Plants that buy our steel carts keep asking for something to pull them without a driver. I want a driverless indoor tugger in the catalogue, for small and mid-sized factories with no automation people of their own. We'd build about 200 a year. It pulls one cart of 3,000 kg all up, at 4.5 km/h or better on the level, over clean, dry concrete at 5 to 40 °C. Halls are joined by short 1-in-20 ramps, and it has to start and stop on those fully loaded. If somebody steps out 5 m ahead, it must stop short of them, even going down the ramp. ISO 3691-4 applies.

It has to couple and uncouple by itself. Our carts have a drawbar 40 mm wide, ending in an eye with a 40 mm bore, 82 mm outside and 20 mm thick, 230 mm above the floor. Allow for the eye sitting 35 mm off to one side, and for the drawbar swinging 60° each way. It should drive three hours on the level per charge, then charge with the cart still on. Our charger pushes two contacts out sideways about 550 mm up, 24 V and 100 A. Keep it within 1,500 mm long, 850 wide and 1,700 high, and under 700 kg for the customers' goods lifts. Without a cart it should turn round in a 2.5 m aisle.

People will stand on anything low enough, so any step has to carry 1,000 N. If it dies in an aisle, two people must be able to free the cart and push the tugger away. One technician should be able to change a driving tyre with jacks and hand tools. We're a steel fabrication and machine shop: the biggest mill takes about a metre, and the longest moulding tool we can run is 700 mm.

**Design reasoning**

**What a 3 t train asks of one tyre**

I count 3,629 kg for the train and assume 1.5 % rolling resistance.

- Level: 3,629 × 9.81 × 0.015 = 534 N.
- Ramp: 1,780 N of gravity plus 534 N = 2,314 N.

I size for a peak pull of 2,400 N. A tugger this light can only pull what its tyre grips, so grip shapes the layout as much as power does.

**Choices that set the layout**

| Question | Taken | Rejected, and why |
|---|---|---|
| Wheels | One steered drive wheel in front, two free wheels behind | Two fixed drive wheels with castors: two traction motors, gear sets and brakes |
| Motor | Lying along the axle, partly inside the wheel | Upright through the slewing ring: its 140 mm housing won't pass the 120 mm bore |
| Drive tyre | Solid rubber, friction about 0.8 | Polyurethane at about 0.5 needs some 106 kg more over the wheel, so about 735 kg in all |
| Steering seat | Separate bridge, machined, then bolted on shims | Machining the welded frame: its base plate is 1,134 mm long, too long for the mill |
| Hitch drive | Actuator ahead of the pin, with a lever | Actuator above the pin: it blocks the docking camera's view |

The electronics stand upright in a tower over the drive wheel, which keeps the machine short. The 280 × 464 × 330 mm battery sits between the side webs, ahead of the rear axle.

**Putting the weight on the drive wheel**

Ten 25 mm plates lie on the bridge, and ten smaller ones hang under its nose. Windows in the base plate and rear plate keep the tail light. I estimate 4,520 N on the drive wheel. The peak pull, 230 mm up over a 730 mm wheelbase, lifts off 2,400 × 230 / 730 = 756 N. That leaves 3,764 N and asks a friction of 0.64.

**Three powered axes**

*Traction.* The 7 N m motor drives through 19:85 and 17:82 teeth, together 21.6:1. After losses the wheel gets 140 N m rated and 280 peak. At the 115 mm tyre radius the level needs 61 N m and the ramp 266, so the ramp is peak duty. The pinion overhangs its bearing, so a roller bearing sits beside it. At full braking that bearing carries an estimated 10 kN, against a static rating of 27.

*Steering.* A servo turns the wheel through 60:1 and 5:1, with 150 N m rated. Turning the tyre at standstill takes an estimated 76. The range of ±90° lets the tugger turn about the middle of its rear axle. A four-point slewing ring carries the wheel's load.

*Hitch.* Lever arms of 88 and 117 mm turn the actuator's 500 N into 376 N at the pin, over a 90 mm stroke. The 25 mm pin spans about 96 mm between its supports. With 2,800 N on it at the eye's height, it bends at 43 MPa.

**Catching an eye that isn't centred**

A nylon funnel fills the mouth between the jaws. Its 40° flanks slide an eye under the pin from 43 mm off centre. Three inductive switches, one above another, look through it, and the pin drops only when one sees the eye.

**Stopping before the person**

Two corner scanners and a radar between them watch 5 m ahead; a third scanner looks back. The spring-applied 18 N m brake acts through the gears: 18 × 21.6 / 0.115 = 3,380 N at the tyre. Down the ramp that leaves (3,380 − 1,780) / 3,629 = 0.44 m/s², or 2.2 m from 1.39 m/s. With reaction time and allowances I estimate 3.3 m, and 4.9 m if the brake is 20 % weak. That would leave 0.1 m, so the computer slows a laden train to 1.0 m/s before it descends: the weak brake's 0.255 m/s² then stops it in 2.0 m, or 3.1 m with the same 1.1 m of allowances. The foam bumper only backs up the scanners while docking at 0.1 m/s.

**Pieces, materials and processes at 200 a year**

| Pieces | Material | Process, and what it asks |
|---|---|---|
| Base plate, rear plate, ballast | S235 | Plasma-cut and drilled; flat profiles |
| Bridge, turntable | S235 | Plasma-cut; seats and pilots milled |
| Webs, shelves, treads, battery strap | S235 | Laser-cut, the strap folded |
| Tower posts | S235 tube, 30 mm | Sawn and welded |
| Clevis plate and jaws | S355 | Plasma-cut, welded, then bored in line |
| Motor housing, hubs, stub axles | C45 | Turned; the housing's stator and bearing seats in one holding |
| Shafts and gears | 16MnCr5; ring gear 42CrMo4 | Hobbed, hardened and ground; ring cut on a gear shaper |
| Gear case, gear cover, end shield, saddle | 6061-T6 | Milled from plate |
| Large covers | ABS; front fascia polycarbonate | Thermoformed and routed; 3 mm wall. The fascia and tower sides are over 1,100 mm high, and the nose, apron and tail cover about 710 wide, so their tools are too long for your 700 mm and must run at an outside former |
| Hitch pod, cap, brow lens | ABS; acrylic | Moulded; the longest is 630 mm |
| Cover blocks and clips | PA12 | Sintered, so each face follows its cover |
| Eye funnel | PA6 | Milled |

The cover blocks have 10 mm holes for M6 screws, which absorb the welded frame's scatter. Battery, motors, brake, slewing ring, actuator, bearings, drives and sensors are bought.

**Leads through a turning joint**

Three phase leads and two signal leads rise through the slewing ring. Between their clamps they run straight up for about 530 mm, which takes the ±90° of twist. The tail's leads pass outside the battery strap's feet, so the strap lifts straight off. In the tower, most cables climb in lanes behind the electrical plate and are reached through a hatch that carries no lead.

**Building it, and changing the tyre**

Weld the frame and bolt in the bridge. Fit the rear wheels and turntable, then lift the bench-built traction unit in from below. The steering drive, bumper with its apron, radar, ballast, battery, hitch, tower and harness follow, then the other covers.

For a tyre, jack up the front, pull five plugs and undo four screws, and the traction unit comes down. Before that, chocks must hold the rear wheels, which have no brake, stands the front and a jack the unit, or it drops on the technician's hands; how high the front must then stand, and whether the tail still clears the floor, is to be tried. Eight more screws free the rim, which slides off over the motor. Gears and wheel bearings stay shut.

**Check against the brief**

| Target | Verdict |
|---|---|
| 1,500 × 850 × 1,700 mm | Met: 1,310 × 735 × 1,530 |
| Under 700 kg | Met: nominal 550, though my sum of the pieces is nearer 629; to be weighed |
| 3,000 kg at 4.5 km/h | Met by calculation: 5 km/h, 61 of 140 N m |
| Start on a 1-in-20 ramp | Marginal: 2,314 of 2,435 N leaves only 0.03 m/s² to pull away; the start, and how long the motor holds it, are to be tested. It stalls if the train's resistance at the start tops 1.8 %; then the motor or gearing must change before release |
| Stop within 5 m | Estimate 3.1 m down the ramp at 1.0 m/s with a weak brake; from 1.39 m/s it would be 3.3, or 4.9 with a weak brake; to be tested |
| Eye 35 mm off; swing 60° | Met: 43 mm; 70° |
| Turn in 2.5 m | Met in size: the bumper sweeps a circle of about 2.1 m. That leaves 0.2 m each side, so how slowly it must turn for the scanners' fields to fit is to be tested |
| Three hours' driving | Estimate 3.8 h: 80 % of 5.4 kWh at 1.13 kW (534 N × 1.39 m/s / 0.8, plus 0.2 kW for electronics); to be tested |
| Charge while coupled | Not shown: the side pads are centred 522 and 574 mm up, with a gap at 550. The spacing and reach of your charger's contacts must be asked, and the pads set to match |
| 1,000 N on a step | Met by calculation on the treads, whose plates are 6 mm thick: at the inner edge, 76 mm from the rib, over 100 mm of plate, the load gives 1,000 × 76 × 6 / (100 × 6²) = 127 MPa, and at the outer one, 66 mm from it, 110. S235 bears 235; plates of 4 mm would see 285 and 248. Missed where no steel lies under the 3 mm ABS deck: 50 mm behind the treads the same sum gives 333 MPa, and ABS bears about 40. Steel must go under those parts, then be tested |
| Dead tugger | A button frees the pin and a key the wheel, both from a buffer supply; hand forces to be tested. The model has no way to straighten the drive wheel without power, so a hand release for the steering must be added |
| Tyre change by one person | Provided for; to be tried |
| ISO 3691-4 | To be assessed |
| 5 to 40 °C | Not shown: how hot motor, drives and battery get in a 40 °C hall is to be worked out and tested |

Weak spots I accept:

- Peak pull and ramp stops need friction of about 0.6, so a clean, dry floor. If the machine does come out at 550 kg with the same balance, the peak pull asks 0.75.
- In a hard stop the drive tyre carries about 580 of its 600 kg. That is an estimate, to be reworked once the machine is weighed.
- The anti-tip pads clear the floor by only 20 mm.
- The lidar sees only the half ahead, so reversing stays at 0.1 m/s.
- Some leads with the same pin-out can be swapped. That does no damage, but the final test has to catch it. No such test follows a repair at the customer's, where a swapped scanner would watch the wrong side, so each safety device's lead has a coded plug at the safety controller that fits only its own socket there. The sockets on the three scanners are alike, but no scanner's lead reaches another's.

**What to do next**

Before the first delivery, do the table's open tests and the ISO 3691-4 assessment, and try the tyre change on stands; the release waits for all of them, and for the changes the table asks.

design.py (build123d, millimetres) builds the pieces and their assembly, and ends with product, the parts list, where each made piece names the folder of its shop programs. Its other words: bodies: what moves as one, the first standing still; joins: how the copies of a body hold; joints: a tree, each at 0 in the pose drawn; loops: pins that close a linkage; couples: gears, screws, belts and cables; rolls: how it runs on the floor; cables: drawn only; order: each copy with the way it comes from, and how far; show: about six seconds of the product at work; along: threaded on before the wire is fixed; yearly: how many are made in a year; spec: the ratings, loads, sizes and flows of such a product; drives: what moves each axis; unit: two parts of one bought reducer or screw. Part 1 of 5:

FILE: design.py
"""Autonomous tugger for 3 t: a tricycle with one steered drive wheel under the tower and a powered hitch pin at the tail.

The origin is on the floor under the rear axle. The robot drives toward -x, and its left side is -y.
"""
import math
from functools import cache

from build123d import *


# ---------------------------------------------------------------- Skin
wall, seam, bond = 3, 1, 0.15  # formed wall, half a seam's gap, glue line
# A skin is a fair surface over rows: height, x of the closed end, half width, length of the corner, rise in degrees, taper in per cent.
front_rows = ((40, -955, 357, 46, 0, 3), (110, -980, 360, 46, 0, 3), (175, -1000, 362, 46, 0, 3), (255, -1006, 362, 46, 0, 3),
              (340, -1008, 355, 46, 0, 4), (425, -1004, 340, 45, 0, 5), (540, -999, 331, 44, 0, 7), (700, -984, 319, 43, 2, 9),
              (900, -948, 306, 42, 5, 10), (1090, -907, 293, 41, 8, 10), (1230, -875, 276, 39, 11, 9), (1320, -847, 259, 37, 12, 7),
              (1386, -822, 249, 36, 12, 6), (1424, -801, 216, 34, 12, 5), (1455, -765, 132, 30, 12, 5), (1486, -700, 35, 26, 12, 5))
tail_rows = ((0, 125, 355, 20, 0, 0), (60, 153, 358, 20, 0, 0), (150, 187, 362, 20, 0, 0), (245, 192, 362, 20, 2, 0),
             (315, 186, 355, 20, 4, 0), (360, 164, 346, 20, 4, 0), (400, 146, 335, 20, 4, 0), (430, 130, 322, 20, 4, 0))
deck_rows = ((362, 163, 345, 20, 4, 0), (384, 158, 341, 20, 4, 0), (396, 154, 337, 20, 4, 0), (401, 144, 327, 20, 4, 0), (403, 122, 305, 20, 4, 0))
apron_rows = ((56, -991, 359, 52, 0, 1), (72, -987, 358, 51, 0, 1), (88, -982, 357, 49, 0, 2), (101, -978, 356, 46, 0, 3), (113, -976, 355, 46, 0, 3),
              (113, -960, 339, 45, 0, 3), (113, -950, 329, 44, 0, 3))
bumper_rows = ((47, -1022, 357, 86, 0, -8), (51, -1036, 366, 90, 0, -8), (63, -1042, 369, 91, 0, -8), (75, -1039, 367, 90, -0.5, -8), (82, -1022, 355, 80, -1, -7),
               (86, -1000, 340, 66, -1.3, -3), (88, -970, 325, 50, -1.4, 2))
cap_rows = ((1368, -822, 126, 24, 0, 0), (1392, -821, 125, 24, 0, 0), (1412, -819, 124, 26, 0, 0), (1446, -801, 112, 30, 0, 0),
            (1485, -783, 89, 30, 0, 0), (1518, -769, 78, 28, 0, 0), (1528, -765, 75, 28, 0, 0), (1529, -750, 60, 26, 0, 0))
base_row = (48, -1008, 347, 78, 0, -6)  # plan of the base plate, behind 32 of the bumper's foam
front_open, tail_open = -340, -440  # x where the skins end, inside their neighbours

# Seams and outlines are corners (a, b) or (a, b, radius): x and z from the side, y and z from the front, x and y from above.
mid_seam_x, tower_back_x, roof_seam_x = -380, -396, -603
cheek, brow, hip = (-880, 444), (-954, 379), (-734, 359)  # where three covers meet, and where the fascia's lower edge turns to the front
pillar_seam = [cheek, (-862, 650, 2500), (-803, 950, 5000), (-722, 1290, 900), (-672, 1432, 85), (tower_back_x, 1499)]
shoulder_seam = [(-701, 415, 110), (mid_seam_x, 421)]
jaw_seam = [cheek, (-888, 404, 30), (*brow, 6)]
smile_seam = [(0, 344, 1200), (190, 355, 400), (276, brow[1], 6)]
slot_z, slot_top, band_top = 113, 154, 187  # floor and top of the scanners' slot, top of the grey band over it
band_x, band_y, chin_y, slot_end_y = -836, 236, 169, 200
panel_turn = 35  # the side panels are formed and trimmed this far from the side, toward the front
fascia_top, roof_half = 1497, 219
scoop = [(-752, 472, 40), (-694, 920, 2500), (-638, 1242, 55), (-300, 1292), (-300, 472)]  # floor of the hollow in each tower side
scoop_y, scoop_z, scoop_lean, scoop_bevel = 310, 480, 3.2, 29
vent_x, vent_z, vent_pitch, vent_size = -614, 498, 14.5, (48, 8.5)
stop_x, stop_z, stop_hole = -638, 932, 22.5  # hole to IEC 60947-5-1
brow_light = [(0, 371, 900), (186, 390, 8), (214, 375, 8), (272, 391, 100), (301, 403, 5), (303, 419, 5), (315, 439, 4.2),
              (270, 421, 200), (196, 403, 900), (0, 382, 900)]
camera_window, camera_z = (64, 10), 358
lidar_window_z = (1232, 1374)  # a flush pane, as black as the fascia
lidar_window = [(-900, lidar_window_z[0]), *[(-760, z, 12) for z in lidar_window_z], (-900, lidar_window_z[1])]
plinth_half, plinth_top, plinth_draft = (72, 208), (1529, 1509), 12  # ridge of the roof, at its front and its rear
skirt_z, quarter_y, tail_lap, tail_cover_x = 50, 312, 3.5, 108
deck_z, deck_slope = 393, 4  # seam under the deck, at x = 0
groove = [(-420, 149, 8), (-58, 159, 60), (70, 28, 8), (39.5, 28, 8), (-66, 127, 45), (-420, 115, 8)]  # floor of the groove in each quarter
groove_y, groove_bevel = 346.2, 50
groove_screws = [(x, 137) for x in (-348, -168)]
marker = [(86, 226, 5), (152, 229), (152, 247), (86, 244, 5)]
spine_z, spine_slope, spine_half, spine_end, spine_draft = 437, 5.5, 138, 133, 25
tray_x, tray_half, tray_z = (-318, -70), 96, 422
deck_stop = (88, -245)
pod_x, pod_half, pod_top, pod_top_x = (-52, 132), (122, 114), (776, 752), 58
pod_corner, pod_edge, pod_blend = 30, 20, 14  # rounds at the top rear, along the sides and into the deck
pod_z = (380, 800)  # heights of the pod's two half widths
pod_pull = 2  # the pod is drawn from its mould this far forward of upright
pod_land = 1.5  # the blend ends in an upright edge, which takes the gate
hitch_window = [(0, 66), (80, 66, 12), (80, 322, 12), (17, 322, 8), (17, 420), (0, 420)]
pod_screws, pod_way = [(x, side * 107.1) for x in (-25, 85) for side in (-1, 1)], [(-28, 66, 12), (92, 66, 12)]
deck_screws = [(-270, -60), (-270, 60), (-130, -60), (-130, 60)]  # in the floor of the tray
dock_camera_z, dock_camera_dip, dock_camera_reach = 690, 45, 52  # its lead's hole, degrees down, and from that hole to its face
dock_camera_size, hood_wall = (36, 22), 4
pin_release_at = (-55, -170)  # on the pod's back, from the dock camera's lead, a hand's span from the pin's handle
shoulder_d, shoulder_hole = 8, 8.5  # of the screws in the grooves and dimples
apron_z, dimple, dimple_z = 68.5, (-980, 193), 78
apron_inner = [(mid_seam_x - seam, 272), (-752, 272, 8), (-752, 337, 27), (-838, 337, 27), (-838, 258, 8), (-936, 180, 30)]
apron_screws = [(-430, 288), (-690, 284), (-949, 90)]
slot_lights = {"rear": ((-745, 303), (-404, 333)), "front": ((-950, 197), (-845, 275))}  # outer faces, from above
slot_lens_t, slot_lens_h, slot_end_w = 8, 40, 22
lens_screws = [(-146, -10.5), (0, -10.5)]  # from the middle of the rear lens
lens_block_w, lens_block_t = 20, 14

# ---------------------------------------------------------------- Chassis, all
base_z, plate_t, web_t, shelf_t = 48, 20, 10, 8
floor_z, bridge_z = base_z + plate_t, 306  # top of the base plate, underside of the bridge
bridge_top, rear_shelf_top = bridge_z + plate_t, bridge_z + shelf_t
web_y, web_x = 240, (-840, 100)  # inner faces and ends of the side webs
cross_x = (-395, -90)  # front faces of the walls of the battery bay
steer_x, swing_r = -730, 205
shim_t, bridge_rail_size, bridge_screws_x = 2, (30, 20), (-815, -690, -560, -425)  # the bridge is bolted to two rails, on shims that take up the welds' pull
bridge_outline = [(-990, 170, 150), (-915, 336, 120), (cross_x[0] - shim_t, 336)]
rear_shelf_outline = [(cross_x[0] + web_t, 238), (cross_x[0] + web_t, 336), (70, 336, 40), (158, 225, 60)]
pad_at, pad_d, pad_h = (-880, 212), 50, 28
jack_at, jack_pad_d = (-620, 290), 50
# All the ballast lies on the bridge or hangs under its nose, over and ahead of the drive wheel, which it gives the grip for the peak pull.
ballast_outline, ballast_t, ballast_count, ballast_bolt = [(-930, 190, 30), (-870, 265, 30), (-770, 265, 10)], 25, 10, (-850, 170)
ballast_top = bridge_top + ballast_count * ballast_t
nose_ballast_outline = [(-982, 106, 6), (-972, 184, 100), (-938, 280, 15), (-854, 280, 8), (-854, 206, 15), (-906, 164, 100), (-946, 106, 6)]  # each side of the radar
nose_ballast_count, nose_ballast_bolts = 5, [(-952, 150), (-915, 245)]
nose_ballast_z = bridge_z - nose_ballast_count * ballast_t
battery_x, battery_size = -237, (280, 464, 330)
# Windows keep the tail light: length, width, corner radius and middle. The battery stands on the rim of the first.
base_windows, rear_plate_window = [(220, 404, 30, (battery_x, 0)), (140, 404, 30, (10, 0))], (90, 170, 30, (175, 187))
battery_socket, battery_socket_d, battery_port_y = (-105, 25), 18, 75  # from the battery's middle: all lie under the deck's plastic spine
battery_flange_t, battery_plug_size = 4, (44, 26, 24)
strap_x, strap_t, strap_pad, strap_foot = (-290, -110), 4, 3, (244, 278)
trunk_y, trunk_z, trunk_pitch = strap_foot[1] + 6, 343, 8  # the tail's leads pass outside the strap's feet
tread_x, tread_y, tread_t, tray_t, rib_y, rib_t = (-385, 55), (150, 298), 6, 4, 226, 6  # steel under the flanks of the deck, and under its tray
charger_at, charger_y, charger_size = (-490, 548), 276, (110, 96, 30)  # pads in the right tower side: x and z of the middle, y of the block's back
charger_pad, charger_pad_z, charger_screw_x, charger_screw_seat = (100, 28, 5), 26, 40, 14
scanner_at, scanner_pitch = (-795, 294), 50
rear_scanner_at, scanner_shelf_t, scanner_lead_z = (182, 0, 80), 6, 105  # it looks back under the drawbar
radar_x, radar_size, radar_screw_y = -942, (36, 120, 80), 50
way_d, side_way, middle_way, rear_way = 40, (-560, 285), (-465, 85), (50, 90)  # cable ways
band_tab_z, band_tab_t = 158, 6  # carries the front end of the grey band
band_tab_outline = [(web_x[0], 236), (web_x[0], 252), (-858, 252, 3), (-858, 322, 6), (-886, 316, 6), (-896, 296, 6), (-880, 236, 10)]
switch_gap, switch_lengths, drawbar_switch_x = 2.5, {"Steering": 70, "Pin": 45, "Drawbar": 80, "Wheel": 50}, 182

# ---------------------------------------------------------------- Traction unit, all
# z runs along the axle from the wheel's middle toward the motor, y points up. Turned profiles are (diameter, z) or (diameter, z, chamfer).
tyre_d, tyre_w, rim_d = 230, 75, 200
rim_flange, rim_flange_t, rim_screws = (160, 208), 5, (90, 8, 22.5)  # its bore passes over the whole motor
motor_teeth, gear_teeth, first_module = 19, 85, 1.25
pinion_teeth, ring_teeth, second_module = 17, 82, 2
counter_y = first_module * (motor_teeth + gear_teeth) / 2
backlash, tight, slip, pilot_play = 0.08, 0.01, 0.03, 0.1
tyre_grip, dowel_grip = 0.09, 0.03  # the rear tyres' seats are knurled on top of this; dowel holes are reamed under size
gear_grip = 0.05  # the counter gear is pressed on warm: the fit carries the reversing torque, and its short key backs it up
wheel_z, ring_z, nose_z, clamp_z = -tyre_w / 2, -12.5, -6.5, 30  # wheel's face, back of the ring gear, both ends of the wheel bearings' seats
wheel_shim_t, pinion_end_z = 0.5, ring_z - 1.5  # the shims are chosen to nip the bearings' rings by 0.05
wave_gap, wave_press, wave_strip, wave_count = 2.4, 0.6, (3.4, 0.7), 4  # behind the rear rotor bearing, which floats
fixed_bearing_z = (-3, 10)  # the front rotor bearing, between a shoulder and a circlip
bore_clip_d, bore_clip_z = 58, (fixed_bearing_z[1], fixed_bearing_z[1] + 2.15)  # groove to DIN 472, for a bore of 55
case_z, chamber_z, case_back_z, cover_t, case_r, leg_top = -80, -62, -44, 20, 85, 131
stack_z, shield_z, brake_z, shield_r = (24, 69), 92, 117, 79
brake_torque, brake_d, brake_disc_d, brake_back, brake_screw_z = 18, 127, 95, brake_z + 48, brake_z + 42
cover_pilot, cover_bore = 154, brake_d + 3  # of the end cover
resolver_z, brake_hub_z = (brake_back + 3, brake_back + 23), (brake_z + 2, brake_z + 22)
circlip_d, circlip_z = 19, (brake_hub_z[1], brake_hub_z[1] + 1.3)  # groove to DIN 471, for a shaft of 20
ring_screws, case_bolts = (90, 8), [(52, a) for a in (15, 165, 220, 270, 320)]
cover_screws, cover_dowels = [(50, 118), (73, 42), (52, -52)], (74, 0)
case_dowel, shield_dowel, dowel_slip = (52, 45), (63.75, 270), 0.02  # they clock gear case and end shield to the motor housing
case_waist, ear_x, ear_t = 72, 108, 20  # the gear case hangs by two ears, which are screwed from below
ear_screw, leg_dowel, saddle_leg = (96, -62), (80, -62), (68, 62)  # in the turntable: across, and along the axle
housing_d, saddle_half, saddle_t, saddle_way, saddle_gap = 140, 95, 20, (50, 80), 1  # the motor lies in a split saddle, with a way over it for the leads
saddle_z, saddle_screw_x, saddle_cap_h, saddle_cap_y = saddle_leg[1] - saddle_t / 2, 83, 50, -82
shield_screws, brake_screws, end_screws = (63.75, 6), (56, 3, 90), [(72.5, a) for a in (30, 150, 210, 330)]
phase_z, phase_angles, phase_d, phase_hole = 82, (72, 90, 108), 10, 14
signal_starts, signal_angles, signal_r = ((46, brake_back), (17.5, resolver_z[1])), (66, 114), 95  # brake, resolver: both leave along the axle
end_wall_z = (resolver_z[0] + 4, resolver_z[1] + 7)  # outside of the end cover, over each
housing_profile = [(42, ring_z, 0.5), (72 - slip, ring_z, 0.5), (72 - slip, nose_z), (130 - slip, nose_z, 1), (130 - slip, clamp_z), (housing_d, clamp_z, 0.5),
                   (housing_d, shield_z, 0.5), (115, shield_z, 1), (115, stack_z[0]), (110, stack_z[0]), (110, 14), (55, 14, 0.5), (55, bore_clip_z[1]),
                   (bore_clip_d, bore_clip_z[1]), (bore_clip_d, bore_clip_z[0]), (55, bore_clip_z[0]), (55, fixed_bearing_z[0]), (48, fixed_bearing_z[0]),
                   (48, fixed_bearing_z[0] - 1), (36, fixed_bearing_z[0] - 1), (36, ring_z + 7), (42, ring_z + 7)]
rotor_shaft_profile = [(0, case_z + 1), (first_module * (motor_teeth + 2), case_z + 1, 0.5), (first_module * (motor_teeth + 2), chamber_z), (20, chamber_z),
                       (20, -48), (30 + tight, -48, 1), (30 + tight, fixed_bearing_z[1]), (38, fixed_bearing_z[1], 0.3), (38, stack_z[0], 0.3),
                       (34 - slip, stack_z[0]), (34 - slip, stack_z[1], 0.5),
                       (31, stack_z[1]), (31, shield_z - 3, 0.3), (25 + tight, shield_z - 3), (25 + tight, shield_z + 13, 0.3), (23, shield_z + 13),
                       (23, brake_hub_z[0], 0.3), (20 - slip, brake_hub_z[0]), (20 - slip, circlip_z[0]), (circlip_d, circlip_z[0]), (circlip_d, circlip_z[1]),
                       (20 - slip, circlip_z[1]), (20 - slip, resolver_z[0], 0.5), (12 - slip, resolver_z[0]), (12 - slip, resolver_z[1], 0.5), (0, resolver_z[1])]
countershaft_profile = [(0, case_z - 14), (20 + tight, case_z - 14, 0.5), (20 + tight, case_z + 1), (22 + gear_grip, case_z + 1, 0.3), (22 + gear_grip, chamber_z),
                        (25 + tight, chamber_z, 0.5), (25 + tight, chamber_z + 15), (28.5, chamber_z + 15, 0.3), (28.5, wheel_z),
                        (second_module * (pinion_teeth + 2), wheel_z, 0.5), (second_module * (pinion_teeth + 2), pinion_end_z, 0.5), (0, pinion_end_z)]
counter_gear_profile = [(22, case_z + 1, 0.5), (first_module * (gear_teeth + 2), case_z + 1, 0.5), (first_module * (gear_teeth + 2), chamber_z - 1, 0.5),
                        (33, chamber_z - 1), (33, chamber_z), (22, chamber_z, 0.5)]
ring_tip_d = second_module * (ring_teeth - 1.6)  # shortened, to clear the pinion's flanks
ring_gear_profile = [(ring_tip_d, wheel_z), (190 - pilot_play, wheel_z, 0.5), (190 - pilot_play, ring_z, 0.5), (ring_tip_d, ring_z)]
drive_hub_profile = [(190, wheel_z, 0.5), (rim_d - pilot_play, wheel_z, 0.5), (rim_d - pilot_play, clamp_z, 1), (165 - 3 * tight, clamp_z, 1),
                     (165 - 3 * tight, nose_z), (156, nose_z), (156, ring_z), (190, ring_z)]
bearing_ring_profile = [(156, clamp_z, 0.5), (198, clamp_z, 0.5), (198, -wheel_z, 1), (156, -wheel_z, 0.5)]
end_cover_profile = [(cover_bore, brake_z, 0.5), (cover_pilot - pilot_play, brake_z, 0.5), (cover_pilot - pilot_play, brake_z + 5, 0.5), (cover_bore + 6, brake_z + 5),
                     (cover_bore + 6, end_wall_z[0], 2), (62, end_wall_z[0]),
                     (62, end_wall_z[1], 2), (0, end_wall_z[1]), (0, resolver_z[1] + 3), (44, resolver_z[1] + 3), (44, resolver_z[1]), (52, resolver_z[1]),
                     (52, resolver_z[0], 0.5), (cover_bore, resolver_z[0])]
gear_key, brake_key = (6, 14, -70.5), (6, 18, 129)  # DIN 6885 A: width, length, middle

# ---------------------------------------------------------------- Steering, all
slew_teeth, steer_teeth, steer_module, gearbox_ratio = 85, 17, 3, 60
steer_range, steer_trip, steer_stop = 90, 92, 97  # working range, limit switches, hard stops
turntable_z, turntable_r = tyre_d / 2 + leg_top, 125
leg_screw_room = 27  # in the turntable's spigot, for the countersink
turntable_t, spigot_h, seat_depth = 21, 3, 1  # all seats of the slewing ring, the legs and the gearbox are milled
slew_z, slew_top, gearbox_z = turntable_z + turntable_t, bridge_z + seat_depth, bridge_top - seat_depth
outer_bolts, inner_bolts, slew_pilot, slew_bore, slew_seat, gearbox_seat = (108, 8), (78, 8), 132, 186, 200, 124
pinion_r = steer_module * (slew_teeth + steer_teeth) / 2
pinion_x, encoder_angle = steer_x + pinion_r, 10 * 360 / slew_teeth
encoder_pilot, encoder_screws = 60, [(-39, 0), (39, 0)]
lead_row, lead_clamp_y = (-11.5, 0, 11.5, -21.5, 21.5), 36  # three phases, brake and resolver, side by side in their clamps
lead_clamp_size, lead_clamp_screws = (76, 24, 14), [(-32, 0), (32, 0)]
lug_r, lug_w, stop_d, switch_r = 152, 30, 25, 142
switch_angle = steer_trip + math.degrees(math.asin(lug_w / 2 / switch_r))
stop_angle = steer_stop + math.degrees(math.asin((lug_w + stop_d) / 2 / lug_r))
gearbox_bolts, gearbox_pilot, gearbox_h, motor_bolts = (50, 4, 45), 80, 120, (35, 4, 45)  # size 90 planetary flange, 60 mm servo flange
hub_screw_z = gearbox_h - 18
steer_pinion_profile = [(20, 0, 0.5), (steer_module * (steer_teeth + 2), 0, 1), (steer_module * (steer_teeth + 2), 32, 1), (20, 32, 0.5)]
end_washer_profile = [(6.6, 0), (28, 0, 0.5), (28, 4, 0.3), (6.6, 4)]

# ---------------------------------------------------------------- Rear wheels: z runs outward from the web's inner face
rear_d, rear_w, rear_rim_d, rear_in = 210, 60, 180, 20
axle_screws, axle_pilot = (27, 6), 25
rear_bearing_z = (rear_in + 4, rear_in + rear_w - 20)
wheel_sensor_r, pole_ring_t = 65, 2.5
stub_axle_profile = [(0, 0), (axle_pilot - slip, 0, 0.5), (axle_pilot - slip, web_t), (72, web_t, 0.5), (72, rear_in, 0.5), (38, rear_in), (38, rear_bearing_z[0], 0.5),
                     (30 + tight, rear_bearing_z[0]),
                     (30 + tight, rear_bearing_z[1] + 15.5, 0.5), (22.5, rear_bearing_z[1] + 15.5), (22.5, rear_bearing_z[1] + 18.5),
                     (25, rear_bearing_z[1] + 18.5), (25, rear_bearing_z[1] + 30, 1), (0, rear_bearing_z[1] + 30)]
hub_seat_d = 62 - 2 * tight
rear_hub_profile = [(156, rear_in), (rear_rim_d + tyre_grip, rear_in, 1), (rear_rim_d + tyre_grip, rear_in + rear_w, 1), (156, rear_in + rear_w),
                    (148, rear_bearing_z[1] + 16), (hub_seat_d, rear_bearing_z[1] + 16, 0.5), (hub_seat_d, rear_bearing_z[1]), (54, rear_bearing_z[1]),
                    (54, rear_bearing_z[0] + 16), (hub_seat_d, rear_bearing_z[0] + 16), (hub_seat_d, rear_bearing_z[0], 0.5), (148, rear_bearing_z[0])]

# ---------------------------------------------------------------- Hitch, all but the handle
pin_x, pin_d, pin_z, pin_stroke = 225, 25, (176, 374), 90
pivot, ram_x, lever_t = (108, 390), 20, 10
roller_d, slot_slant = 12, 10  # the slant keeps the roller's push near upright where the pin stands far out of its bush
cross_pin_z = pivot[1] - pin_stroke / 2
lever_arms = (pin_x - pivot[0], pivot[0] - ram_x)
lever_angle = math.degrees(math.atan(pin_stroke / 2 / lever_arms[0]))
ram_stroke = pin_stroke * lever_arms[1] / lever_arms[0]
ram_z = pivot[1] + ram_stroke / 2
rear_plate_x, clevis_x = web_x[1], web_x[1] + plate_t
jaw_x, jaw_z, upper_jaw_t = clevis_x + plate_t, (195, 265), 40
jaw_outline = [(jaw_x, 45), (215, 70, 25), (268, 40, 25)]
clevis_bolts, mouth_z, drawbar_switch_pitch = [(84, 182), (84, 282)], sum(jaw_z) / 2, 24
drawbar_switches = [(0, mouth_z + k * drawbar_switch_pitch) for k in (-1, 0, 1)]  # one of them sees an eye 20 thick at any height
drawbar_switch_bore, drawbar_window_h = 14, 76  # in the eye stop, and in the rear plate for their nuts
eye_r, funnel_angle, funnel_half, funnel_land = 42, 40, 70, 6  # seat for an eye of 40 bore and 82 outside, and the flanks that lead to it
eye_stop_h, eye_stop_screws = jaw_z[1] - jaw_z[0] - 1, [(-45, mouth_z), (45, mouth_z)]
mast_x, mast_half, mast_top, actuator_z, actuator_screws = ram_x - 25, 35, 685, 455, [(15, 485), (15, 625)]
pin_switch_on, switch_plate_y, switch_plate_t = (-70, 11), 14, 6  # the spot of the lever, 2 inside its edge, that a switch faces at the end of the stroke
stay_z, stay_t, stay_play = 661, 10, 3
handle_span, handle_top, handle_d, handle_r, handle_screw_y, handle_strap_t = 36, 421, 6, 9, 8.8, 4
hitch_pin_profile = [(0, pin_z[0]), (pin_d - 8, pin_z[0]), (pin_d, pin_z[0] + 7), (pin_d, pin_z[1], 0.5), (0, pin_z[1])]

# ---------------------------------------------------------------- Tower frame and electrics, all
tube, tube_wall, post_x, post_y = 30, 3, (-690, -416), 170
post_z = (bridge_top + shelf_t, 1400)
tower_t, top_t, lower_shelf_z, upper_shelf_z = 6, 4, 618, 1198
foot_bolts = [(-640, post_y), (-470, post_y)]
lower_shelf_outline = [(-972, 130, 150), (-900, 284, 110), (-404, 284)]
upper_shelf_outline = [(-860, 110, 120), (-805, 246, 90), (-404, 254)]
top_plate_outline = [(-785, 90, 60), (-735, 195, 40), (-404, 195)]
panel_x, panel_t = post_x[1] + tube / 2, 3
panel_outline = [(326, 437), (304, 470), (259, 1282), (268, 1310), (261, 1390, 300), (244, 1462, 60), (210, 1497), (0, 1502)]
panel_screws_z, gear_plate_screws_z = (500, 780, 1060, 1340), (700, 1130)
gear_plate_x, gear_plate_t, gear_plate_w, gear_plate_z = post_x[0] + tube / 2, 5, 510, (650, 1180)
display_z, display_size, fan_z, fan_pitch, outlet_z = 1322, (190, 130), 548, 105, 1445
buttons_z, button_y, key_at = 1226, (-60, 0, 60), (-230, 960)  # start, reset and mode; the brake's key switch lies apart, over the isolator
isolator_at, isolator_hole, isolator_pitch = (-230, 850), 52, 54
hatch_z, hatch_opening, hatch_lap, hatch_t = 938, (280, 464), (15, 24), 2
lidar_x, lidar_z, lidar_screws, roof_posts = -785, 1264, (30, 3), (-500, 60)
lidar_bracket_x, lidar_bracket_t, lidar_foot = (lidar_x - 27, lidar_x + 42), 3, (45, 75)
deck_posts, cover_post_d, pod_bar = (75, 170), 30, (20, 30)
imu_at, antenna_at, depth_camera_x = (-800, 0), (-640, 0), -993
# Units on the electrical plate: y and z of the middle, width, height, depth
units = {"Traction drive": (-70, 800, 150, 200, 60), "Steering drive": (90, 770, 100, 140, 45), "Contactor": (-45, 975, 60, 90, 70),
         "Fuse holder": (-125, 975, 84, 110, 40), "Steering contactor": (-212, 790, 56, 80, 50), "Computer": (202, 807, 100, 190, 110),
         "Brake resistor": (90, 1010, 60, 220, 40)}  # all but the resistor face the hatch
terminal_pitch, flange_t, plate_way, lead_way = 24, 3.5, (90, 870), (22.5, 850)
rail_z, rail_length = 1110, 320  # IEC 60715 top-hat rail, 35 x 7.5
modules = {"Converter": (-128, 60), "Terminal block": (-68, 56), "Safety controller": (22, 120), "Ethernet switch": (102, 36), "Buffer": (139, 34)}  # y, width
board_at, board_size, board_gap = (78, 950), (140, 100), 7
board_holes = [(x, side * y) for x, y in ((-65, 45), (0, 29), (65, 45)) for side in (-1, 1)]
plug_pitch, plug_y = 17, 40
plug_rows = (("Supply", "Actuator", "Left lights", "Right lights", "Left marker", "Right marker", "Brow light"),
             ("Drive CAN", "Computer CAN", "Pin down", "Pin up", "Drawbar", "Fan", "Pin brake"))
plugs = {name: ((k - 3) * plug_pitch, y) for row, y in zip(plug_rows, (-plug_y, plug_y)) for k, name in enumerate(row)}
block_w, block_h, block_reach, block_hole = 30, 22, 44, 32  # blocks bonded into the covers
block_hole_d, deck_hole_d, post_play = 10, 10, 1  # room for the scatter of welded frames and of tube
clip_root, clip_reach, clip_w, clip_barb, peg_h = 12, 32, 14, 0.4, 10  # the side panels' forks, which snap onto pegs
panel_foot_at, panel_screw_z = (-520, 160), 143  # each side panel's one screw lies behind the rear slot lens


# ================================================================ Drawing aids
UP = (Align.CENTER, Align.CENTER, Align.MIN)
SIDE, FRONT = Plane.XZ, Plane.YZ  # SIDE looks toward -y


def tan(degrees):
    return math.tan(math.radians(degrees))


def polar(radius, degrees):
    return radius * math.cos(math.radians(degrees)), radius * math.sin(math.radians(degrees))


def circle_of(radius, count, start=0):
    return [polar(radius, start + 360 * k / count) for k in range(count)]


def both(points, axis=1):
    """Each point and its mirror image."""
    return [tuple(-v if i == axis and side else v for i, v in enumerate(p)) for p in points for side in (1, 0)]


def whole(half, axis=1):
    """The corners of a symmetric outline, from those of its half."""
    return [*half, *(tuple(-v if i == axis else v for i, v in enumerate(p)) for p in reversed(half) if p[axis])]


def contour(corners, inset=0):
    """A face with these corners, rounded where a radius is given."""
    with BuildSketch(mode=Mode.PRIVATE) as sketch:
        Polygon(*[c[:2] for c in corners], align=None)
        for c in corners:
            if len(c) > 2:
                fillet(sketch.vertices().sort_by_distance((c[0], c[1], 0))[0], c[2])
        if inset:
            offset(amount=-inset, kind=Kind.INTERSECTION)
    return sketch.face()


def through(plane, face, reach=1600):
    """The face, laid on the plane and drawn out far to both sides."""
    return Solid.extrude(plane.offset(-reach) * face, plane.z_dir * 2 * reach)


def block(x, y, z):
    """A box between these limits."""
    return Solid.make_box(x[1] - x[0], y[1] - y[0], z[1] - z[0], Plane((x[0], y[0], z[0])))


def flared(plane, floor, wall_angle, height, depth, blend=0):
    """The room of a hollow: a floor with walls that rise at wall_angle. With depth, the same under a wall that thick."""
    mouth = contour(floor, -depth * tan(wall_angle / 2) - (height + depth) / tan(wall_angle))
    with BuildPart(mode=Mode.PRIVATE) as hollow:
        extrude(plane.offset(height) * mouth.mirror(Plane.XY), amount=height + depth, dir=-plane.z_dir, taper=90 - wall_angle)
        if blend:
            fillet(hollow.faces().sort_by(Axis(plane.origin, plane.z_dir))[0].edges(), blend + depth)
    return hollow.part


def half_section(profile):
    """The face that a turned piece is revolved from."""
    with BuildSketch(mode=Mode.PRIVATE) as sketch:
        Polygon(*[(c[0] / 2, c[1]) for c in profile], align=None)
        for c in profile:
            if len(c) > 2:
                chamfer(sketch.vertices().sort_by_distance((c[0] / 2, c[1], 0))[0], c[2])
    return SIDE * sketch.face()


def sleeve(bore, outside, start, end, edge=0.3):
    """The profile of a plain ring."""
    return [(bore, start, edge), (outside, start, edge), (outside, end, edge), (bore, end, edge)]


def rod(d, start, end, at=(0, 0)):
    return Solid.make_cylinder(d / 2, end - start, Plane((*at, start)))


def rounded(width, height, radius, at=(0, 0)):
    return contour([(at[0] + i * width / 2, at[1] + k * height / 2, radius) for i, k in ((-1, -1), (1, -1), (1, 1), (-1, 1))])


PITCH = {3: 0.5, 4: 0.7, 5: 0.8, 6: 1, 8: 1.25, 10: 1.5, 12: 1.75, 16: 2}
CLEAR = {3: 3.4, 4: 4.5, 5: 5.5, 6: 6.6, 8: 9, 10: 11, 16: 17.5}


def drilled(d, depth):
    """A blind hole down from z = 0, with the drill's point."""
    return Solid.revolve(half_section([(0, 0), (d, 0), (d, -depth), (0, -depth - 0.3 * d)]), 360, Axis.Z)


def tapped(d, depth):
    """A blind thread down from z = 0; the drill goes three pitches further."""
    return drilled(round(d - PITCH[d] + 0.01, 1), depth + 3 * PITCH[d]).fuse(rod(d, -depth, 0))


def teeth(module, count, tip=1, root=1.25, thin=backlash):
    """An involute gear of 20 degrees, with a tooth on +x."""
    pitch = module * count / 2
    base, top, bottom = pitch * math.cos(math.radians(20)), pitch + tip * module, pitch - root * module

    def half_tooth(r):
        pressure = math.acos(min(base / r, 1))
        return math.degrees((math.pi * module / 2 - thin) / (2 * pitch) + tan(20) - math.radians(20) - math.tan(pressure) + pressure)
    start = max(base, bottom)
    radii = [start + (top - start) * f for f in (0, 0.1, 0.35, 0.65, 1)]
    edges = []
    for k in range(count):
        middle, step = 360 * k / count, 360 / count
        for side in (-1, 1):
            edges.append(Edge.make_spline([polar(r, middle + side * half_tooth(r)) for r in radii]))
            if bottom < base:
                edges.append(Edge.make_line(*(polar(r, middle + side * half_tooth(base)) for r in (bottom, base))))
        edges.append(Edge.make_three_point_arc(*(polar(top, middle + side * half_tooth(top)) for side in (-1, 0, 1))))
        edges.append(Edge.make_three_point_arc(*(polar(bottom, middle + a) for a in (half_tooth(start), step / 2, step - half_tooth(start)))))
    return Face(Wire(edges))


def tooth_gaps(module, count, start, end):
    """What a hob takes from a blank."""
    gaps = Face(Wire.make_circle(module * (count / 2 + 3))) - teeth(module, count, tip=1.1)
    return Solid.extrude(Plane.XY.offset(start) * gaps.face(), (0, 0, end - start))


def key_seat(shaft_d, key):
    """The seat of a DIN 6885 key on the +x side of a shaft."""
    width, length, middle = key
    with BuildPart(mode=Mode.PRIVATE) as seat:
        with BuildSketch(FRONT.offset(shaft_d / 2 - 3.5)), Locations((0, middle)):
            SlotOverall(length, width, rotation=90)
        extrude(amount=width)
    return seat.part


def keyway(bore, start, end):
    """DIN 6885, 6 wide."""
    return block((0, bore / 2 + 2.8), (-3, 3), (start, end))


# ================================================================ Skin
def row_at(rows, v):
    """The row at station v, on a cubic B-spline over the given rows."""
    rows = [[2 * a - b for a, b in zip(*rows[:2])], *rows, [2 * b - a for a, b in zip(*rows[-2:])]]
    k = min(max(int(v), 0), len(rows) - 4)
    f = v - k
    weights = ((1 - f) ** 3, 3 * f ** 3 - 6 * f * f + 4, -3 * f ** 3 + 3 * f * f + 3 * f + 1, f ** 3)
    return [sum(w * r[i] for w, r in zip(weights, rows[k:k + 4])) / 6 for i in range(6)]


def row_point(row, open_x, t):
    """A point of a row: t runs from -1 at its left end, through the middle, to 1."""
    z, x, half, corner, rise, taper = row
    d = abs(open_x - x) * t * t * (0.3 + 0.7 * t * t)
    y = half * math.sqrt(1 - math.exp(-d / corner)) * (1 - taper / 100 * math.exp(-(d / 220) ** 2))
    return Vector(x + math.copysign(d, open_x - x), math.copysign(y, t), z + d * tan(rise))


def skin_point(rows, open_x, v, t, depth=0):
    """The point that lies depth under the skin, and the skin's outward normal there."""
    row, step = row_at(rows, v), 0.001
    along = row_point(row, open_x, t + step) - row_point(row, open_x, t - step)
    upward = row_point(row_at(rows, v + step), open_x, t) - row_point(row_at(rows, v - step), open_x, t)
    normal = upward.cross(along).normalized() * math.copysign(1, open_x - row[1])
    return row_point(row, open_x, t) - normal * depth, normal


@cache
def skin(rows, open_x, depth=0, first=0, last=None, steps=4):
    """The solid that lies depth under a skin, lofted from row first to row last."""
    last = len(rows) - 1 if last is None else last
    wires = []
    for k in range(first * steps, last * steps + 1):
        points = [skin_point(rows, open_x, k / steps, i / 24, depth)[0] for i in range(-24, 25)]
        if k in (first * steps, last * steps):  # the end sections are flat
            up = Vector(-math.copysign(tan(row_at(rows, k / steps)[4]), open_x - points[24].X), 0, 1).normalized()
            level = sum(p.dot(up) for p in points) / len(points)
            points = [p - up * (p.dot(up) - level) for p in points]
        wires.append(Wire([Edge.make_spline(points, parameters=list(range(49))), Edge.make_line(points[-1], points[0])]))
    return Solid.make_loft(wires)


def hull(depth=0, first=0, last=None):
    return skin(front_rows, front_open, depth, first, last)


def tail(depth=0):
    return skin(tail_rows, tail_open, depth)


def solve(function, low, high):
    """Where a function changes its sign."""
    rising = function(high) > function(low)
    for _ in range(30):
        middle = (low + high) / 2
        low, high = (low, middle) if (function(middle) > 0) == rising else (middle, high)
    return low


def on_skin(rows, open_x, z, x=None, y=None, depth=0):
    """The point of a skin's left half at height z and a given x or y, and the normal there."""
    def station(v):
        row = row_at(rows, v)
        return solve(lambda t: row_point(row, open_x, t).X - x if y is None else row_point(row, open_x, t).Y + abs(y), -1, 0)
    v = solve(lambda v: row_point(row_at(rows, v), open_x, station(v)).Z - z, 0, len(rows) - 1)
    return skin_point(rows, open_x, v, station(v), depth)


def on_hull(z, x=None, y=None, depth=0):
    return on_skin(front_rows, front_open, z, x, y, depth)


def shell(outer, inner, *trims):
    """A cover: the wall between two bodies, as far as it lies inside all trims."""
    with BuildPart(mode=Mode.PRIVATE) as cover:
        add(outer)
        for trim in trims:
            add(trim, mode=Mode.INTERSECT)
        add(inner, mode=Mode.SUBTRACT)
    return cover.part


def rim_of(body):
    """The edges that a skin has on its left side only: those round a hollow."""
    face = body.faces().filter_by(GeomType.BSPLINE).sort_by(SortBy.AREA)[-1]
    return face.edges().filter_by(lambda e: e.bounding_box().max.Y < -200 and e.bounding_box().size.X > 0.1)


def right_hand(left):
    with BuildPart(mode=Mode.PRIVATE) as piece:
        add(left.mirror(Plane.XZ))
    return piece.part


scoop_plane = Plane((0, -scoop_y + scoop_z * -tan(scoop_lean), 0), (1, 0, 0), (0, -1, tan(scoop_lean)))
deck_plane = Plane((0, 0, deck_z), (1, 0, -tan(deck_slope)), (tan(deck_slope), 0, 1))
spine_plane = Plane((0, 0, spine_z), (1, 0, -tan(spine_slope)), (tan(spine_slope), 0, 1))
panel_plane = Plane((0, 0, 0), (1, -tan(panel_turn), 0), (-tan(panel_turn), -1, 0))
roof_length, roof_fall = tower_back_x - roof_seam_x, plinth_top[0] - plinth_top[1]
plinth_plane = Plane((roof_seam_x, 0, plinth_top[0]), (roof_length, 0, -roof_fall), (roof_fall, 0, roof_length))
pod_plane = Plane((0, 0, spine_z), (1, 0, tan(pod_pull)), (-tan(pod_pull), 0, 1))
pod_lean = (pod_x[1] - pod_top_x) / (pod_top[1] - pod_z[0])
pod_back = Plane((pod_top_x + (pod_top[1] - dock_camera_z) * pod_lean, 0, dock_camera_z), (0, 1, 0), (1, 0, pod_lean))
dock_camera_plane = Plane(pod_back.origin, (0, 1, 0), (1, 0, -tan(dock_camera_dip))).offset(dock_camera_reach)
pin_release_plane = Plane(pod_back.location * Pos(*pin_release_at))
pod_foot, pod_lead_way, pod_button_way = [Plane(pod_plane.location.inverse() * plane.location) for plane in (spine_plane, pod_back, pin_release_plane)]
marker_lamp = (marker[0][0] + 14, (marker[0][1] + marker[3][1]) / 2)
deck_top = deck_plane.to_local_coords(Vector(deck_rows[-1][1], 0, deck_rows[-1][0])).Z


def on_scoop(x, z, depth=0):
    """A plane on the floor of the left scoop, facing out."""
    return Plane((x, -scoop_y + (z - scoop_z) * tan(scoop_lean), z), (1, 0, 0), scoop_plane.z_dir).offset(-depth)


@cache
def tower_body(depth=0):
    floor = [(c[0], scoop_plane.to_local_coords(on_scoop(*c[:2]).origin).Y, *c[2:]) for c in scoop]
    with BuildPart(mode=Mode.PRIVATE) as body:
        add(hull(depth, 3))
        add(flared(scoop_plane, floor, scoop_bevel, 42, depth, blend=25), mode=Mode.SUBTRACT)
        fillet(rim_of(body).filter_by(lambda e: e.center().X < tower_back_x), 15 - depth)
    return body.part


def charger_window():
    return rounded(charger_size[0] + 6, charger_size[1] + 6, 8, charger_at)


def tower_side_outline(*windows):
    with BuildSketch(mode=Mode.PRIVATE) as outline:
        add(contour([*pillar_seam, (tower_back_x, shoulder_seam[1][1]), shoulder_seam[0], hip], seam))
        with Locations((vent_x, vent_z)), GridLocations(0, vent_pitch, 1, 3):
            SlotOverall(*vent_size, mode=Mode.SUBTRACT)
        for window in windows:
            add(window, mode=Mode.SUBTRACT)
    return outline.face()


@cache
def make_left_tower_side():
    with BuildPart() as side:
        add(shell(tower_body(), tower_body(wall), Solid.extrude(SIDE * tower_side_outline(), (0, -400, 0))))
        with Locations(on_scoop(stop_x, stop_z)):
            Cylinder(stop_hole / 2, 20, mode=Mode.SUBTRACT)
    return side.part


def make_right_tower_side():
    with BuildPart() as side:
        add(right_hand(make_left_tower_side()))
        add(through(SIDE, charger_window()), mode=Mode.SUBTRACT)
    return side.part


def brow_light_outline(inset=0):
    return contour(whole(brow_light, 0), inset)


def fascia_side_outline():
    return contour([*pillar_seam, (tower_back_x, 1600), (-1100, 1600), (-1100, 300), (brow[0], 300), *jaw_seam[:0:-1]], seam)


def fascia_front_outline():
    with BuildSketch(mode=Mode.PRIVATE) as outline:
        add(contour(whole([*smile_seam, (400, brow[1]), (400, 1600)], 0), seam))
        add(brow_light_outline(), mode=Mode.SUBTRACT)
        with Locations((0, camera_z)):
            SlotOverall(*camera_window, mode=Mode.SUBTRACT)
    return outline.face()


def make_fascia():
    with BuildPart() as fascia:
        add(shell(hull(0, 3), hull(wall, 3), block((-1100, roof_seam_x - seam), (-400, 400), (300, fascia_top)), through(SIDE, fascia_side_outline())))
        add(through(FRONT, fascia_front_outline()), mode=Mode.INTERSECT)
        add(through(SIDE, contour(lidar_window)), mode=Mode.SUBTRACT)
    return fascia.part


def make_lidar_window():
    """Cast optical acrylic that is black to the eye and clear to the lidar's 905 nm. It takes the lidar's whole field, and is bonded flush with black polyurethane."""
    with BuildPart() as window:
        add(shell(hull(0, 3), hull(wall, 3), through(SIDE, contour(lidar_window, bond))))
    return window.part


def brow_body(depth=0):
    """The light stands 1 proud of the fascia."""
    return hull(depth - 1, 2, 7)


def make_brow_lens():
    with BuildPart() as lens:
        loft([FRONT.offset(x) * brow_light_outline(inset) for x, inset in ((-1012, 0.05), (-862, 1.45))], ruled=True)  # drafted toward the core
        add(brow_body(), mode=Mode.INTERSECT)
        add(brow_body(wall), mode=Mode.SUBTRACT)
    return lens.part


def make_brow_strip():
    band = whole([(0, 369, 900), (214, 371), (304, 399), (306, 436), (196, 407, 900), (0, 386, 900)], 0)
    with BuildPart() as strip:
        add(shell(hull(wall + bond, 2, 7), hull(wall + 2.5, 2, 7), Solid.extrude(FRONT.offset(-850) * contour(band), (-200, 0, 0))))
    return strip.part


def nose_side_outline():
    return contour([*jaw_seam[:-1], brow, (-1100, brow[1]), (-1100, 60), (-930, 60), (-930, band_top, 6), (band_x, band_top, 45), hip], seam)


def nose_front_outline():
    chin = [(0, slot_z + seam), (chin_y, slot_z + seam, 8), (band_y, band_top, 18), (325, band_top), (325, 60), (400, 60)]
    return contour(whole([*chin, (400, 500), (smile_seam[-1][0], 500), *smile_seam[::-1]], 0), seam)

def make_nose():
    with BuildPart() as nose:
        add(shell(hull(0, 0, 7), hull(wall, 0, 7), through(SIDE, nose_side_outline())))
        add(through(FRONT, nose_front_outline()), mode=Mode.INTERSECT)
    return nose.part


def side_panel_outline():
    """The side panel's seams, seen along its pull. Its slanted edges clear the neighbours at the outer and at the inner face."""
    def seen(z, x=None, y=None, depth=0):
        return tuple(panel_plane.to_local_coords(on_hull(z, x, y, depth)[0]))[:2]
    top = shoulder_seam[1][1]
    side = contour([(-930, band_top), (band_x, band_top, 45), *shoulder_seam, (mid_seam_x, slot_top), (-930, slot_top)], seam).outer_wire()
    edges = [e for e in side.edges().sort_by(Axis.X) if e.bounding_box().min.Y > band_top - 5 and e.bounding_box().size.X > 5][1:4]
    runs = [[seen(p.Y, x=p.X) for p in sorted(e.positions([k / 6 for k in range(7)]), key=lambda p: p.X)] for e in edges]
    leg = [seen(band_top - seam, y=band_y + 4, depth=wall), seen(slot_z + 2 * seam, y=chin_y + 4, depth=wall), seen(slot_z + 2 * seam, y=slot_end_y), seen(slot_top, y=band_y + 10)]
    rear = [seen(z, x=mid_seam_x - 3 * seam) for z in (slot_top, 200, 245, 290, 335, 380, top - seam)]
    with BuildSketch(mode=Mode.PRIVATE) as outline:
        with BuildLine():
            for run in (*runs, rear):
                Spline(*run)
            Polyline(runs[0][0], *leg, rear[0])
            Line(runs[-1][-1], rear[-1])
        make_face()
        for corner, radius in ((leg[0], 20), (leg[3], 12)):
            fillet(outline.vertices().sort_by_distance((*corner, 0))[0], radius)
    return outline.face()


@cache
def make_left_side_panel():
    with BuildPart() as panel:
        add(shell(hull(0, 0, 7), hull(wall, 0, 7), Solid.extrude(panel_plane.offset(420) * side_panel_outline(), panel_plane.z_dir * 500)))
    return panel.part


def make_right_side_panel():
    return right_hand(make_left_side_panel())


@cache
def roof_body(depth=0):
    spread = (plinth_half[1] - plinth_half[0]) / roof_length
    thinner = depth * math.hypot(1, tan(plinth_draft), spread)

    def plan(drop):
        return plinth_plane.offset(-drop) * contour(whole([(x, plinth_half[0] + spread * x + drop * tan(plinth_draft) - thinner) for x in (-30, roof_length + 30)]))
    with BuildPart(mode=Mode.PRIVATE) as body:
        loft([plan(80), plan(depth)], ruled=True)
        fillet(body.faces().sort_by(Axis.Z)[-1].edges().filter_by(lambda e: abs(e.center().Y) > 50), 9 - depth)
        add(hull(depth, 10).split(plinth_plane.offset(-depth - 4), Keep.BOTTOM))
    return body.part


def make_roof():
    with BuildPart() as roof:
        add(shell(roof_body(), roof_body(wall), block((roof_seam_x + seam, tower_back_x - seam), (-roof_half, roof_half), (1420, 1600))))
    return roof.part


def cap_body(depth=0):
    return skin(cap_rows, roof_seam_x + 30, depth)


def make_cap():
    with BuildPart() as cap:
        add(shell(cap_body(), cap_body(wall), block((-900, roof_seam_x - seam), (-150, 150), (1370, 1600))))
        add(hull(-bond, 10), mode=Mode.SUBTRACT)
    return cap.part


@cache
def quarter_body(depth=0):
    with BuildPart(mode=Mode.PRIVATE) as body:
        add(tail(depth))
        add(flared(SIDE.offset(groove_y), groove, groove_bevel, 20, depth, blend=3), mode=Mode.SUBTRACT)
        fillet(rim_of(body), 7 - depth)
    return body.part


def quarter_outline():
    """Its rear edge follows the tail's round, at quarter_y."""
    top = [(x, deck_z - seam - x * tan(deck_slope)) for x in (220, mid_seam_x + seam)]
    rear = [on_skin(tail_rows, tail_open, z, y=quarter_y, depth=wall)[0] for z in range(skirt_z - 10, deck_z + 10, 30)]
    with BuildSketch(mode=Mode.PRIVATE) as outline:
        with BuildLine():
            edge = Spline(*[(p.X, p.Z) for p in rear])
            Polyline(edge @ 1, (-450, 450), (-450, 0), edge @ 0)
        make_face()
        add(contour([*top, (mid_seam_x + seam, skirt_z), (220, skirt_z)]), mode=Mode.INTERSECT)
    return outline.face()


@cache
def make_left_quarter():
    with BuildPart() as quarter:
        add(shell(quarter_body(), quarter_body(wall), Solid.extrude(SIDE.offset(quarter_y - 10) * quarter_outline(), (0, -100, 0))))
        with Locations(SIDE.offset(groove_y)), Locations(*groove_screws):
            Cylinder(shoulder_hole / 2, 12, mode=Mode.SUBTRACT)
        with Locations(SIDE.offset(355)), Locations(marker_lamp):
            Cylinder(4, 30, mode=Mode.SUBTRACT)
    return quarter.part


def make_right_quarter():
    return right_hand(make_left_quarter())


@cache
def make_left_marker():
    with BuildPart() as lens:
        add(shell(tail(-4), tail(-0.2), Solid.extrude(SIDE.offset(quarter_y) * contour(marker), (0, -100, 0))))
    return lens.part


def make_right_marker():
    return right_hand(make_left_marker())


def tail_cover_body(depth=0):
    """It laps behind the quarters."""
    return tail(tail_lap + depth)


def tail_cover_outline():
    top, half = deck_z - 2 * seam - 160 * tan(deck_slope), 400
    with BuildSketch(mode=Mode.PRIVATE) as outline:
        add(contour(whole([(half, skirt_z), (half, top)], 0)))
        add(contour(whole(hitch_window, 0)), mode=Mode.SUBTRACT)
    return outline.face()


def make_tail_cover():
    with BuildPart() as cover:
        add(shell(tail_cover_body(), tail_cover_body(wall), Solid.extrude(FRONT.offset(tail_cover_x) * tail_cover_outline(), (200, 0, 0))))
    return cover.part


@cache
def deck_body(depth=0):
    """In the coordinates of the seam under the deck."""
    plan = whole([(-470, spine_half), (spine_end, spine_half, 30)])
    tray = whole([(tray_x[0], tray_half, 14), (tray_x[1], tray_half, 14)])
    with BuildPart(mode=Mode.PRIVATE) as body:
        extrude(spine_plane.offset(-32 - 40) * contour(plan, depth * math.hypot(1, tan(spine_draft)) - 72 * tan(spine_draft)), amount=72 - depth, taper=spine_draft)
        add(flared(Plane.XY.offset(tray_z), tray, 80, 90, depth, blend=6), mode=Mode.SUBTRACT)
        fillet(body.faces().sort_by(Axis.Z)[-1].edges(), 7 - depth)
        add(through(Plane.XY, contour(whole([(-500, 250), (150 - depth, 250)]))), mode=Mode.INTERSECT)
        add(skin(deck_rows, tail_open, depth).cut(through(Plane.XY, contour(tray, -24))))
    return deck_plane.to_local_coords(body.part)


def deck_outline():
    with BuildSketch(mode=Mode.PRIVATE) as outline:
        add(contour(whole([(-500, 400), (220, 400), (220, 12), (118, 12, 6)])))
        add(contour(whole(pod_way)), mode=Mode.SUBTRACT)
    return outline.face()


def deck_holes():
    """Diameter and mouths of the holes for the stop button, the tray's screws and the pod's screws."""
    rows = ((stop_hole, deck_plane.offset(deck_top), [deck_stop]), (deck_hole_d, Plane.XY.offset(tray_z), deck_screws), (CLEAR[5], spine_plane, pod_screws))
    return [(d, [deck_plane.location.inverse() * plane.location * Pos(*point) for point in points]) for d, plane, points in rows]


def make_deck():
    front = deck_plane.to_local_coords(Vector(tower_back_x + seam, 0, shoulder_seam[1][1])).X
    with BuildPart() as deck:
        add(shell(deck_body(), deck_body(wall), block((front, 250), (-400, 400), (seam, 120))))
        add(through(Plane.XY, deck_outline(), 200), mode=Mode.INTERSECT)
        for d, mouths in deck_holes():
            with Locations(*mouths):
                Cylinder(d / 2, 12, mode=Mode.SUBTRACT)
    return deck.part


def pod_body(depth=0):
    """In the coordinates of its pull. It stands on a slab, which gives its foot the blend and lies under the parting."""
    side = [(pod_x[0], pod_z[0]), (pod_x[1], pod_z[0]), (pod_top_x, pod_top[1], pod_corner), (pod_x[0], pod_top[0])]
    front, slab = whole(list(zip(pod_half, pod_z)), 0), spine_plane.offset(-2 - depth)
    with BuildPart(mode=Mode.PRIVATE) as body:
        add(through(SIDE, contour(side, depth), 150))
        add(through(FRONT, contour(front, depth), 200), mode=Mode.INTERSECT)
        fillet([e for e in body.edges() if abs(e.center().Y) > 50 and e.center().X > pod_x[0] + 10 and e.center().Z > 400], pod_edge - depth)
        fillet(body.faces().sort_by(Axis.X)[0].edges().filter_by(lambda e: e.center().Z > 400), 9 - depth)
        split(bisect_by=slab)
        extrude(slab * rounded(240, 290, 10, (35, 0)), amount=10, dir=-slab.z_dir)
        fillet(body.faces().filter_by(slab).sort_by(Axis.Z)[1].inner_wires()[0].edges(), pod_blend + depth)
    return pod_plane.to_local_coords(body.part)


def pod_outside():
    with BuildPart(mode=Mode.PRIVATE) as body:
        add(pod_body().split(pod_foot.offset(pod_land)))
        extrude(body.faces().filter_by(pod_foot)[0], amount=pod_land / pod_foot.z_dir.Z, dir=(0, 0, -1))
    return body.part


def make_pod():
    with BuildPart() as pod:
        add(pod_outside())
        add(pod_body(wall), mode=Mode.SUBTRACT)
        with Locations(pod_lead_way):
            Cylinder(20 / 2, 12, mode=Mode.SUBTRACT)
        with Locations(pod_button_way):
            Cylinder(stop_hole / 2, 12, mode=Mode.SUBTRACT)
    return pod.part


def make_camera_hood():
    """It aims the dock camera down at the jaws."""
    side, depth = dock_camera_size
    with BuildPart() as hood:
        extrude(rounded(side + 2 * hood_wall, side + 2 * hood_wall, 8), amount=2 * dock_camera_reach, dir=(0, 0, -1))
        split(bisect_by=Plane(dock_camera_plane.location.inverse() * pod_back.offset(bond).location))
        extrude(rounded(side + 0.6, side + 0.6, 4), amount=depth + bond, dir=(0, 0, -1), mode=Mode.SUBTRACT)
        Hole(12 / 2)
    return hood.part


def apron_body(depth=0):
    return skin(apron_rows, front_open, depth, steps=5)


def apron_outline():
    return contour(whole([(-1100, 420), (mid_seam_x - seam, 420), *apron_inner]))


def make_apron():
    with BuildPart() as apron:
        add(shell(apron_body(), apron_body(wall), Solid.extrude(Plane.XY.offset(apron_z) * apron_outline(), (0, 0, 100))))
        with Locations(*[(x, y, slot_z) for x, y in both(apron_screws)]):
            Cylinder(CLEAR[6] / 2, 20, mode=Mode.SUBTRACT)
    return apron.part


def base_plan(inset=0):
    """The front of the base plate, with an ear under each dimple of the bumper."""
    rows = (base_row, (base_row[0] + 20, *base_row[1:]))
    points = [tuple(skin_point(rows, front_open, 0, i / 24, inset)[0])[:2] for i in range(-24, 25)]
    with BuildSketch(mode=Mode.PRIVATE) as plan:
        add(Face(Wire([Edge.make_spline(points, parameters=list(range(49))), Edge.make_line(points[-1], points[0])])))
        with Locations(*both([dimple])):
            Circle(9 - inset)
    return plan.face()


def make_safety_edge():
    """Foam, which is the whole ledge in front of the apron. It backs up the scanners: at the front it switches after 4 and gives 20, enough for a stop from 0.1 m/s."""
    with BuildPart() as edge:
        add(skin(bumper_rows, front_open))
        split(bisect_by=FRONT.offset(mid_seam_x - seam), keep=Keep.BOTTOM)
        add(apron_body(-0.5).split(Plane.XY.offset(apron_z - 0.5)), mode=Mode.SUBTRACT)
        extrude(base_plan(-bond), amount=floor_z + bond, dir=(0, 0, 1), mode=Mode.SUBTRACT)
        with Locations(*[(x, y, dimple_z) for x, y in both([dimple])]):
            Cone(7.5, 7.5 + 14 / tan(55), 14, align=UP, mode=Mode.SUBTRACT)
            Cylinder(shoulder_hole / 2, 20, mode=Mode.SUBTRACT)
    return edge.part


def slot_light_length(which):
    return round(math.dist(*slot_lights[which]))


def slot_lens(which, holes=()):
    return plate(rounded(slot_light_length(which), slot_lens_h, 2), slot_lens_t, holes)


def make_rear_slot_lens():
    return slot_lens("rear", [(CLEAR[4], lens_screws)])


def make_front_slot_lens():
    return slot_lens("front")


def make_slot_end():
    """It carries the quarter's groove on to the rear lens."""
    with BuildPart() as end:
        Box(slot_end_w, slot_lens_h, slot_lens_t, align=UP)
    return end.part


lens_block_h = slot_lens_h + 2 * lens_screws[0][1]


def make_lens_block():
    with BuildPart() as piece:
        Box(lens_block_w, lens_block_h, lens_block_t, align=UP)
        Hole(2.7 / 2)
    return piece.part


# ================================================================ Blocks that hold the covers, all
# Each is bonded to its cover on the bench, in a jig on the cover's trimming nest, so a spare cover fits any vehicle; the large holes take up the frame's scatter.
def block_seat(surface, seat_z, up=1):
    """Where a block stands (or hangs, with up = -1), with its x toward the cover, and the cover's inner line there. surface(z) gives a point and its normal."""
    point, normal = surface(seat_z + up * block_h / 2)
    out = Vector(normal.X, normal.Y, 0).normalized()
    plane = Plane((point.X, point.Y, seat_z), out, (0, 0, up))
    line = []
    for z in (0, block_h / 2, block_h):
        near, facing = surface(seat_z + up * z)
        line.append(((near - plane.origin - plane.z_dir * z).dot(facing) / out.dot(facing) - bond, z))
    return plane, line
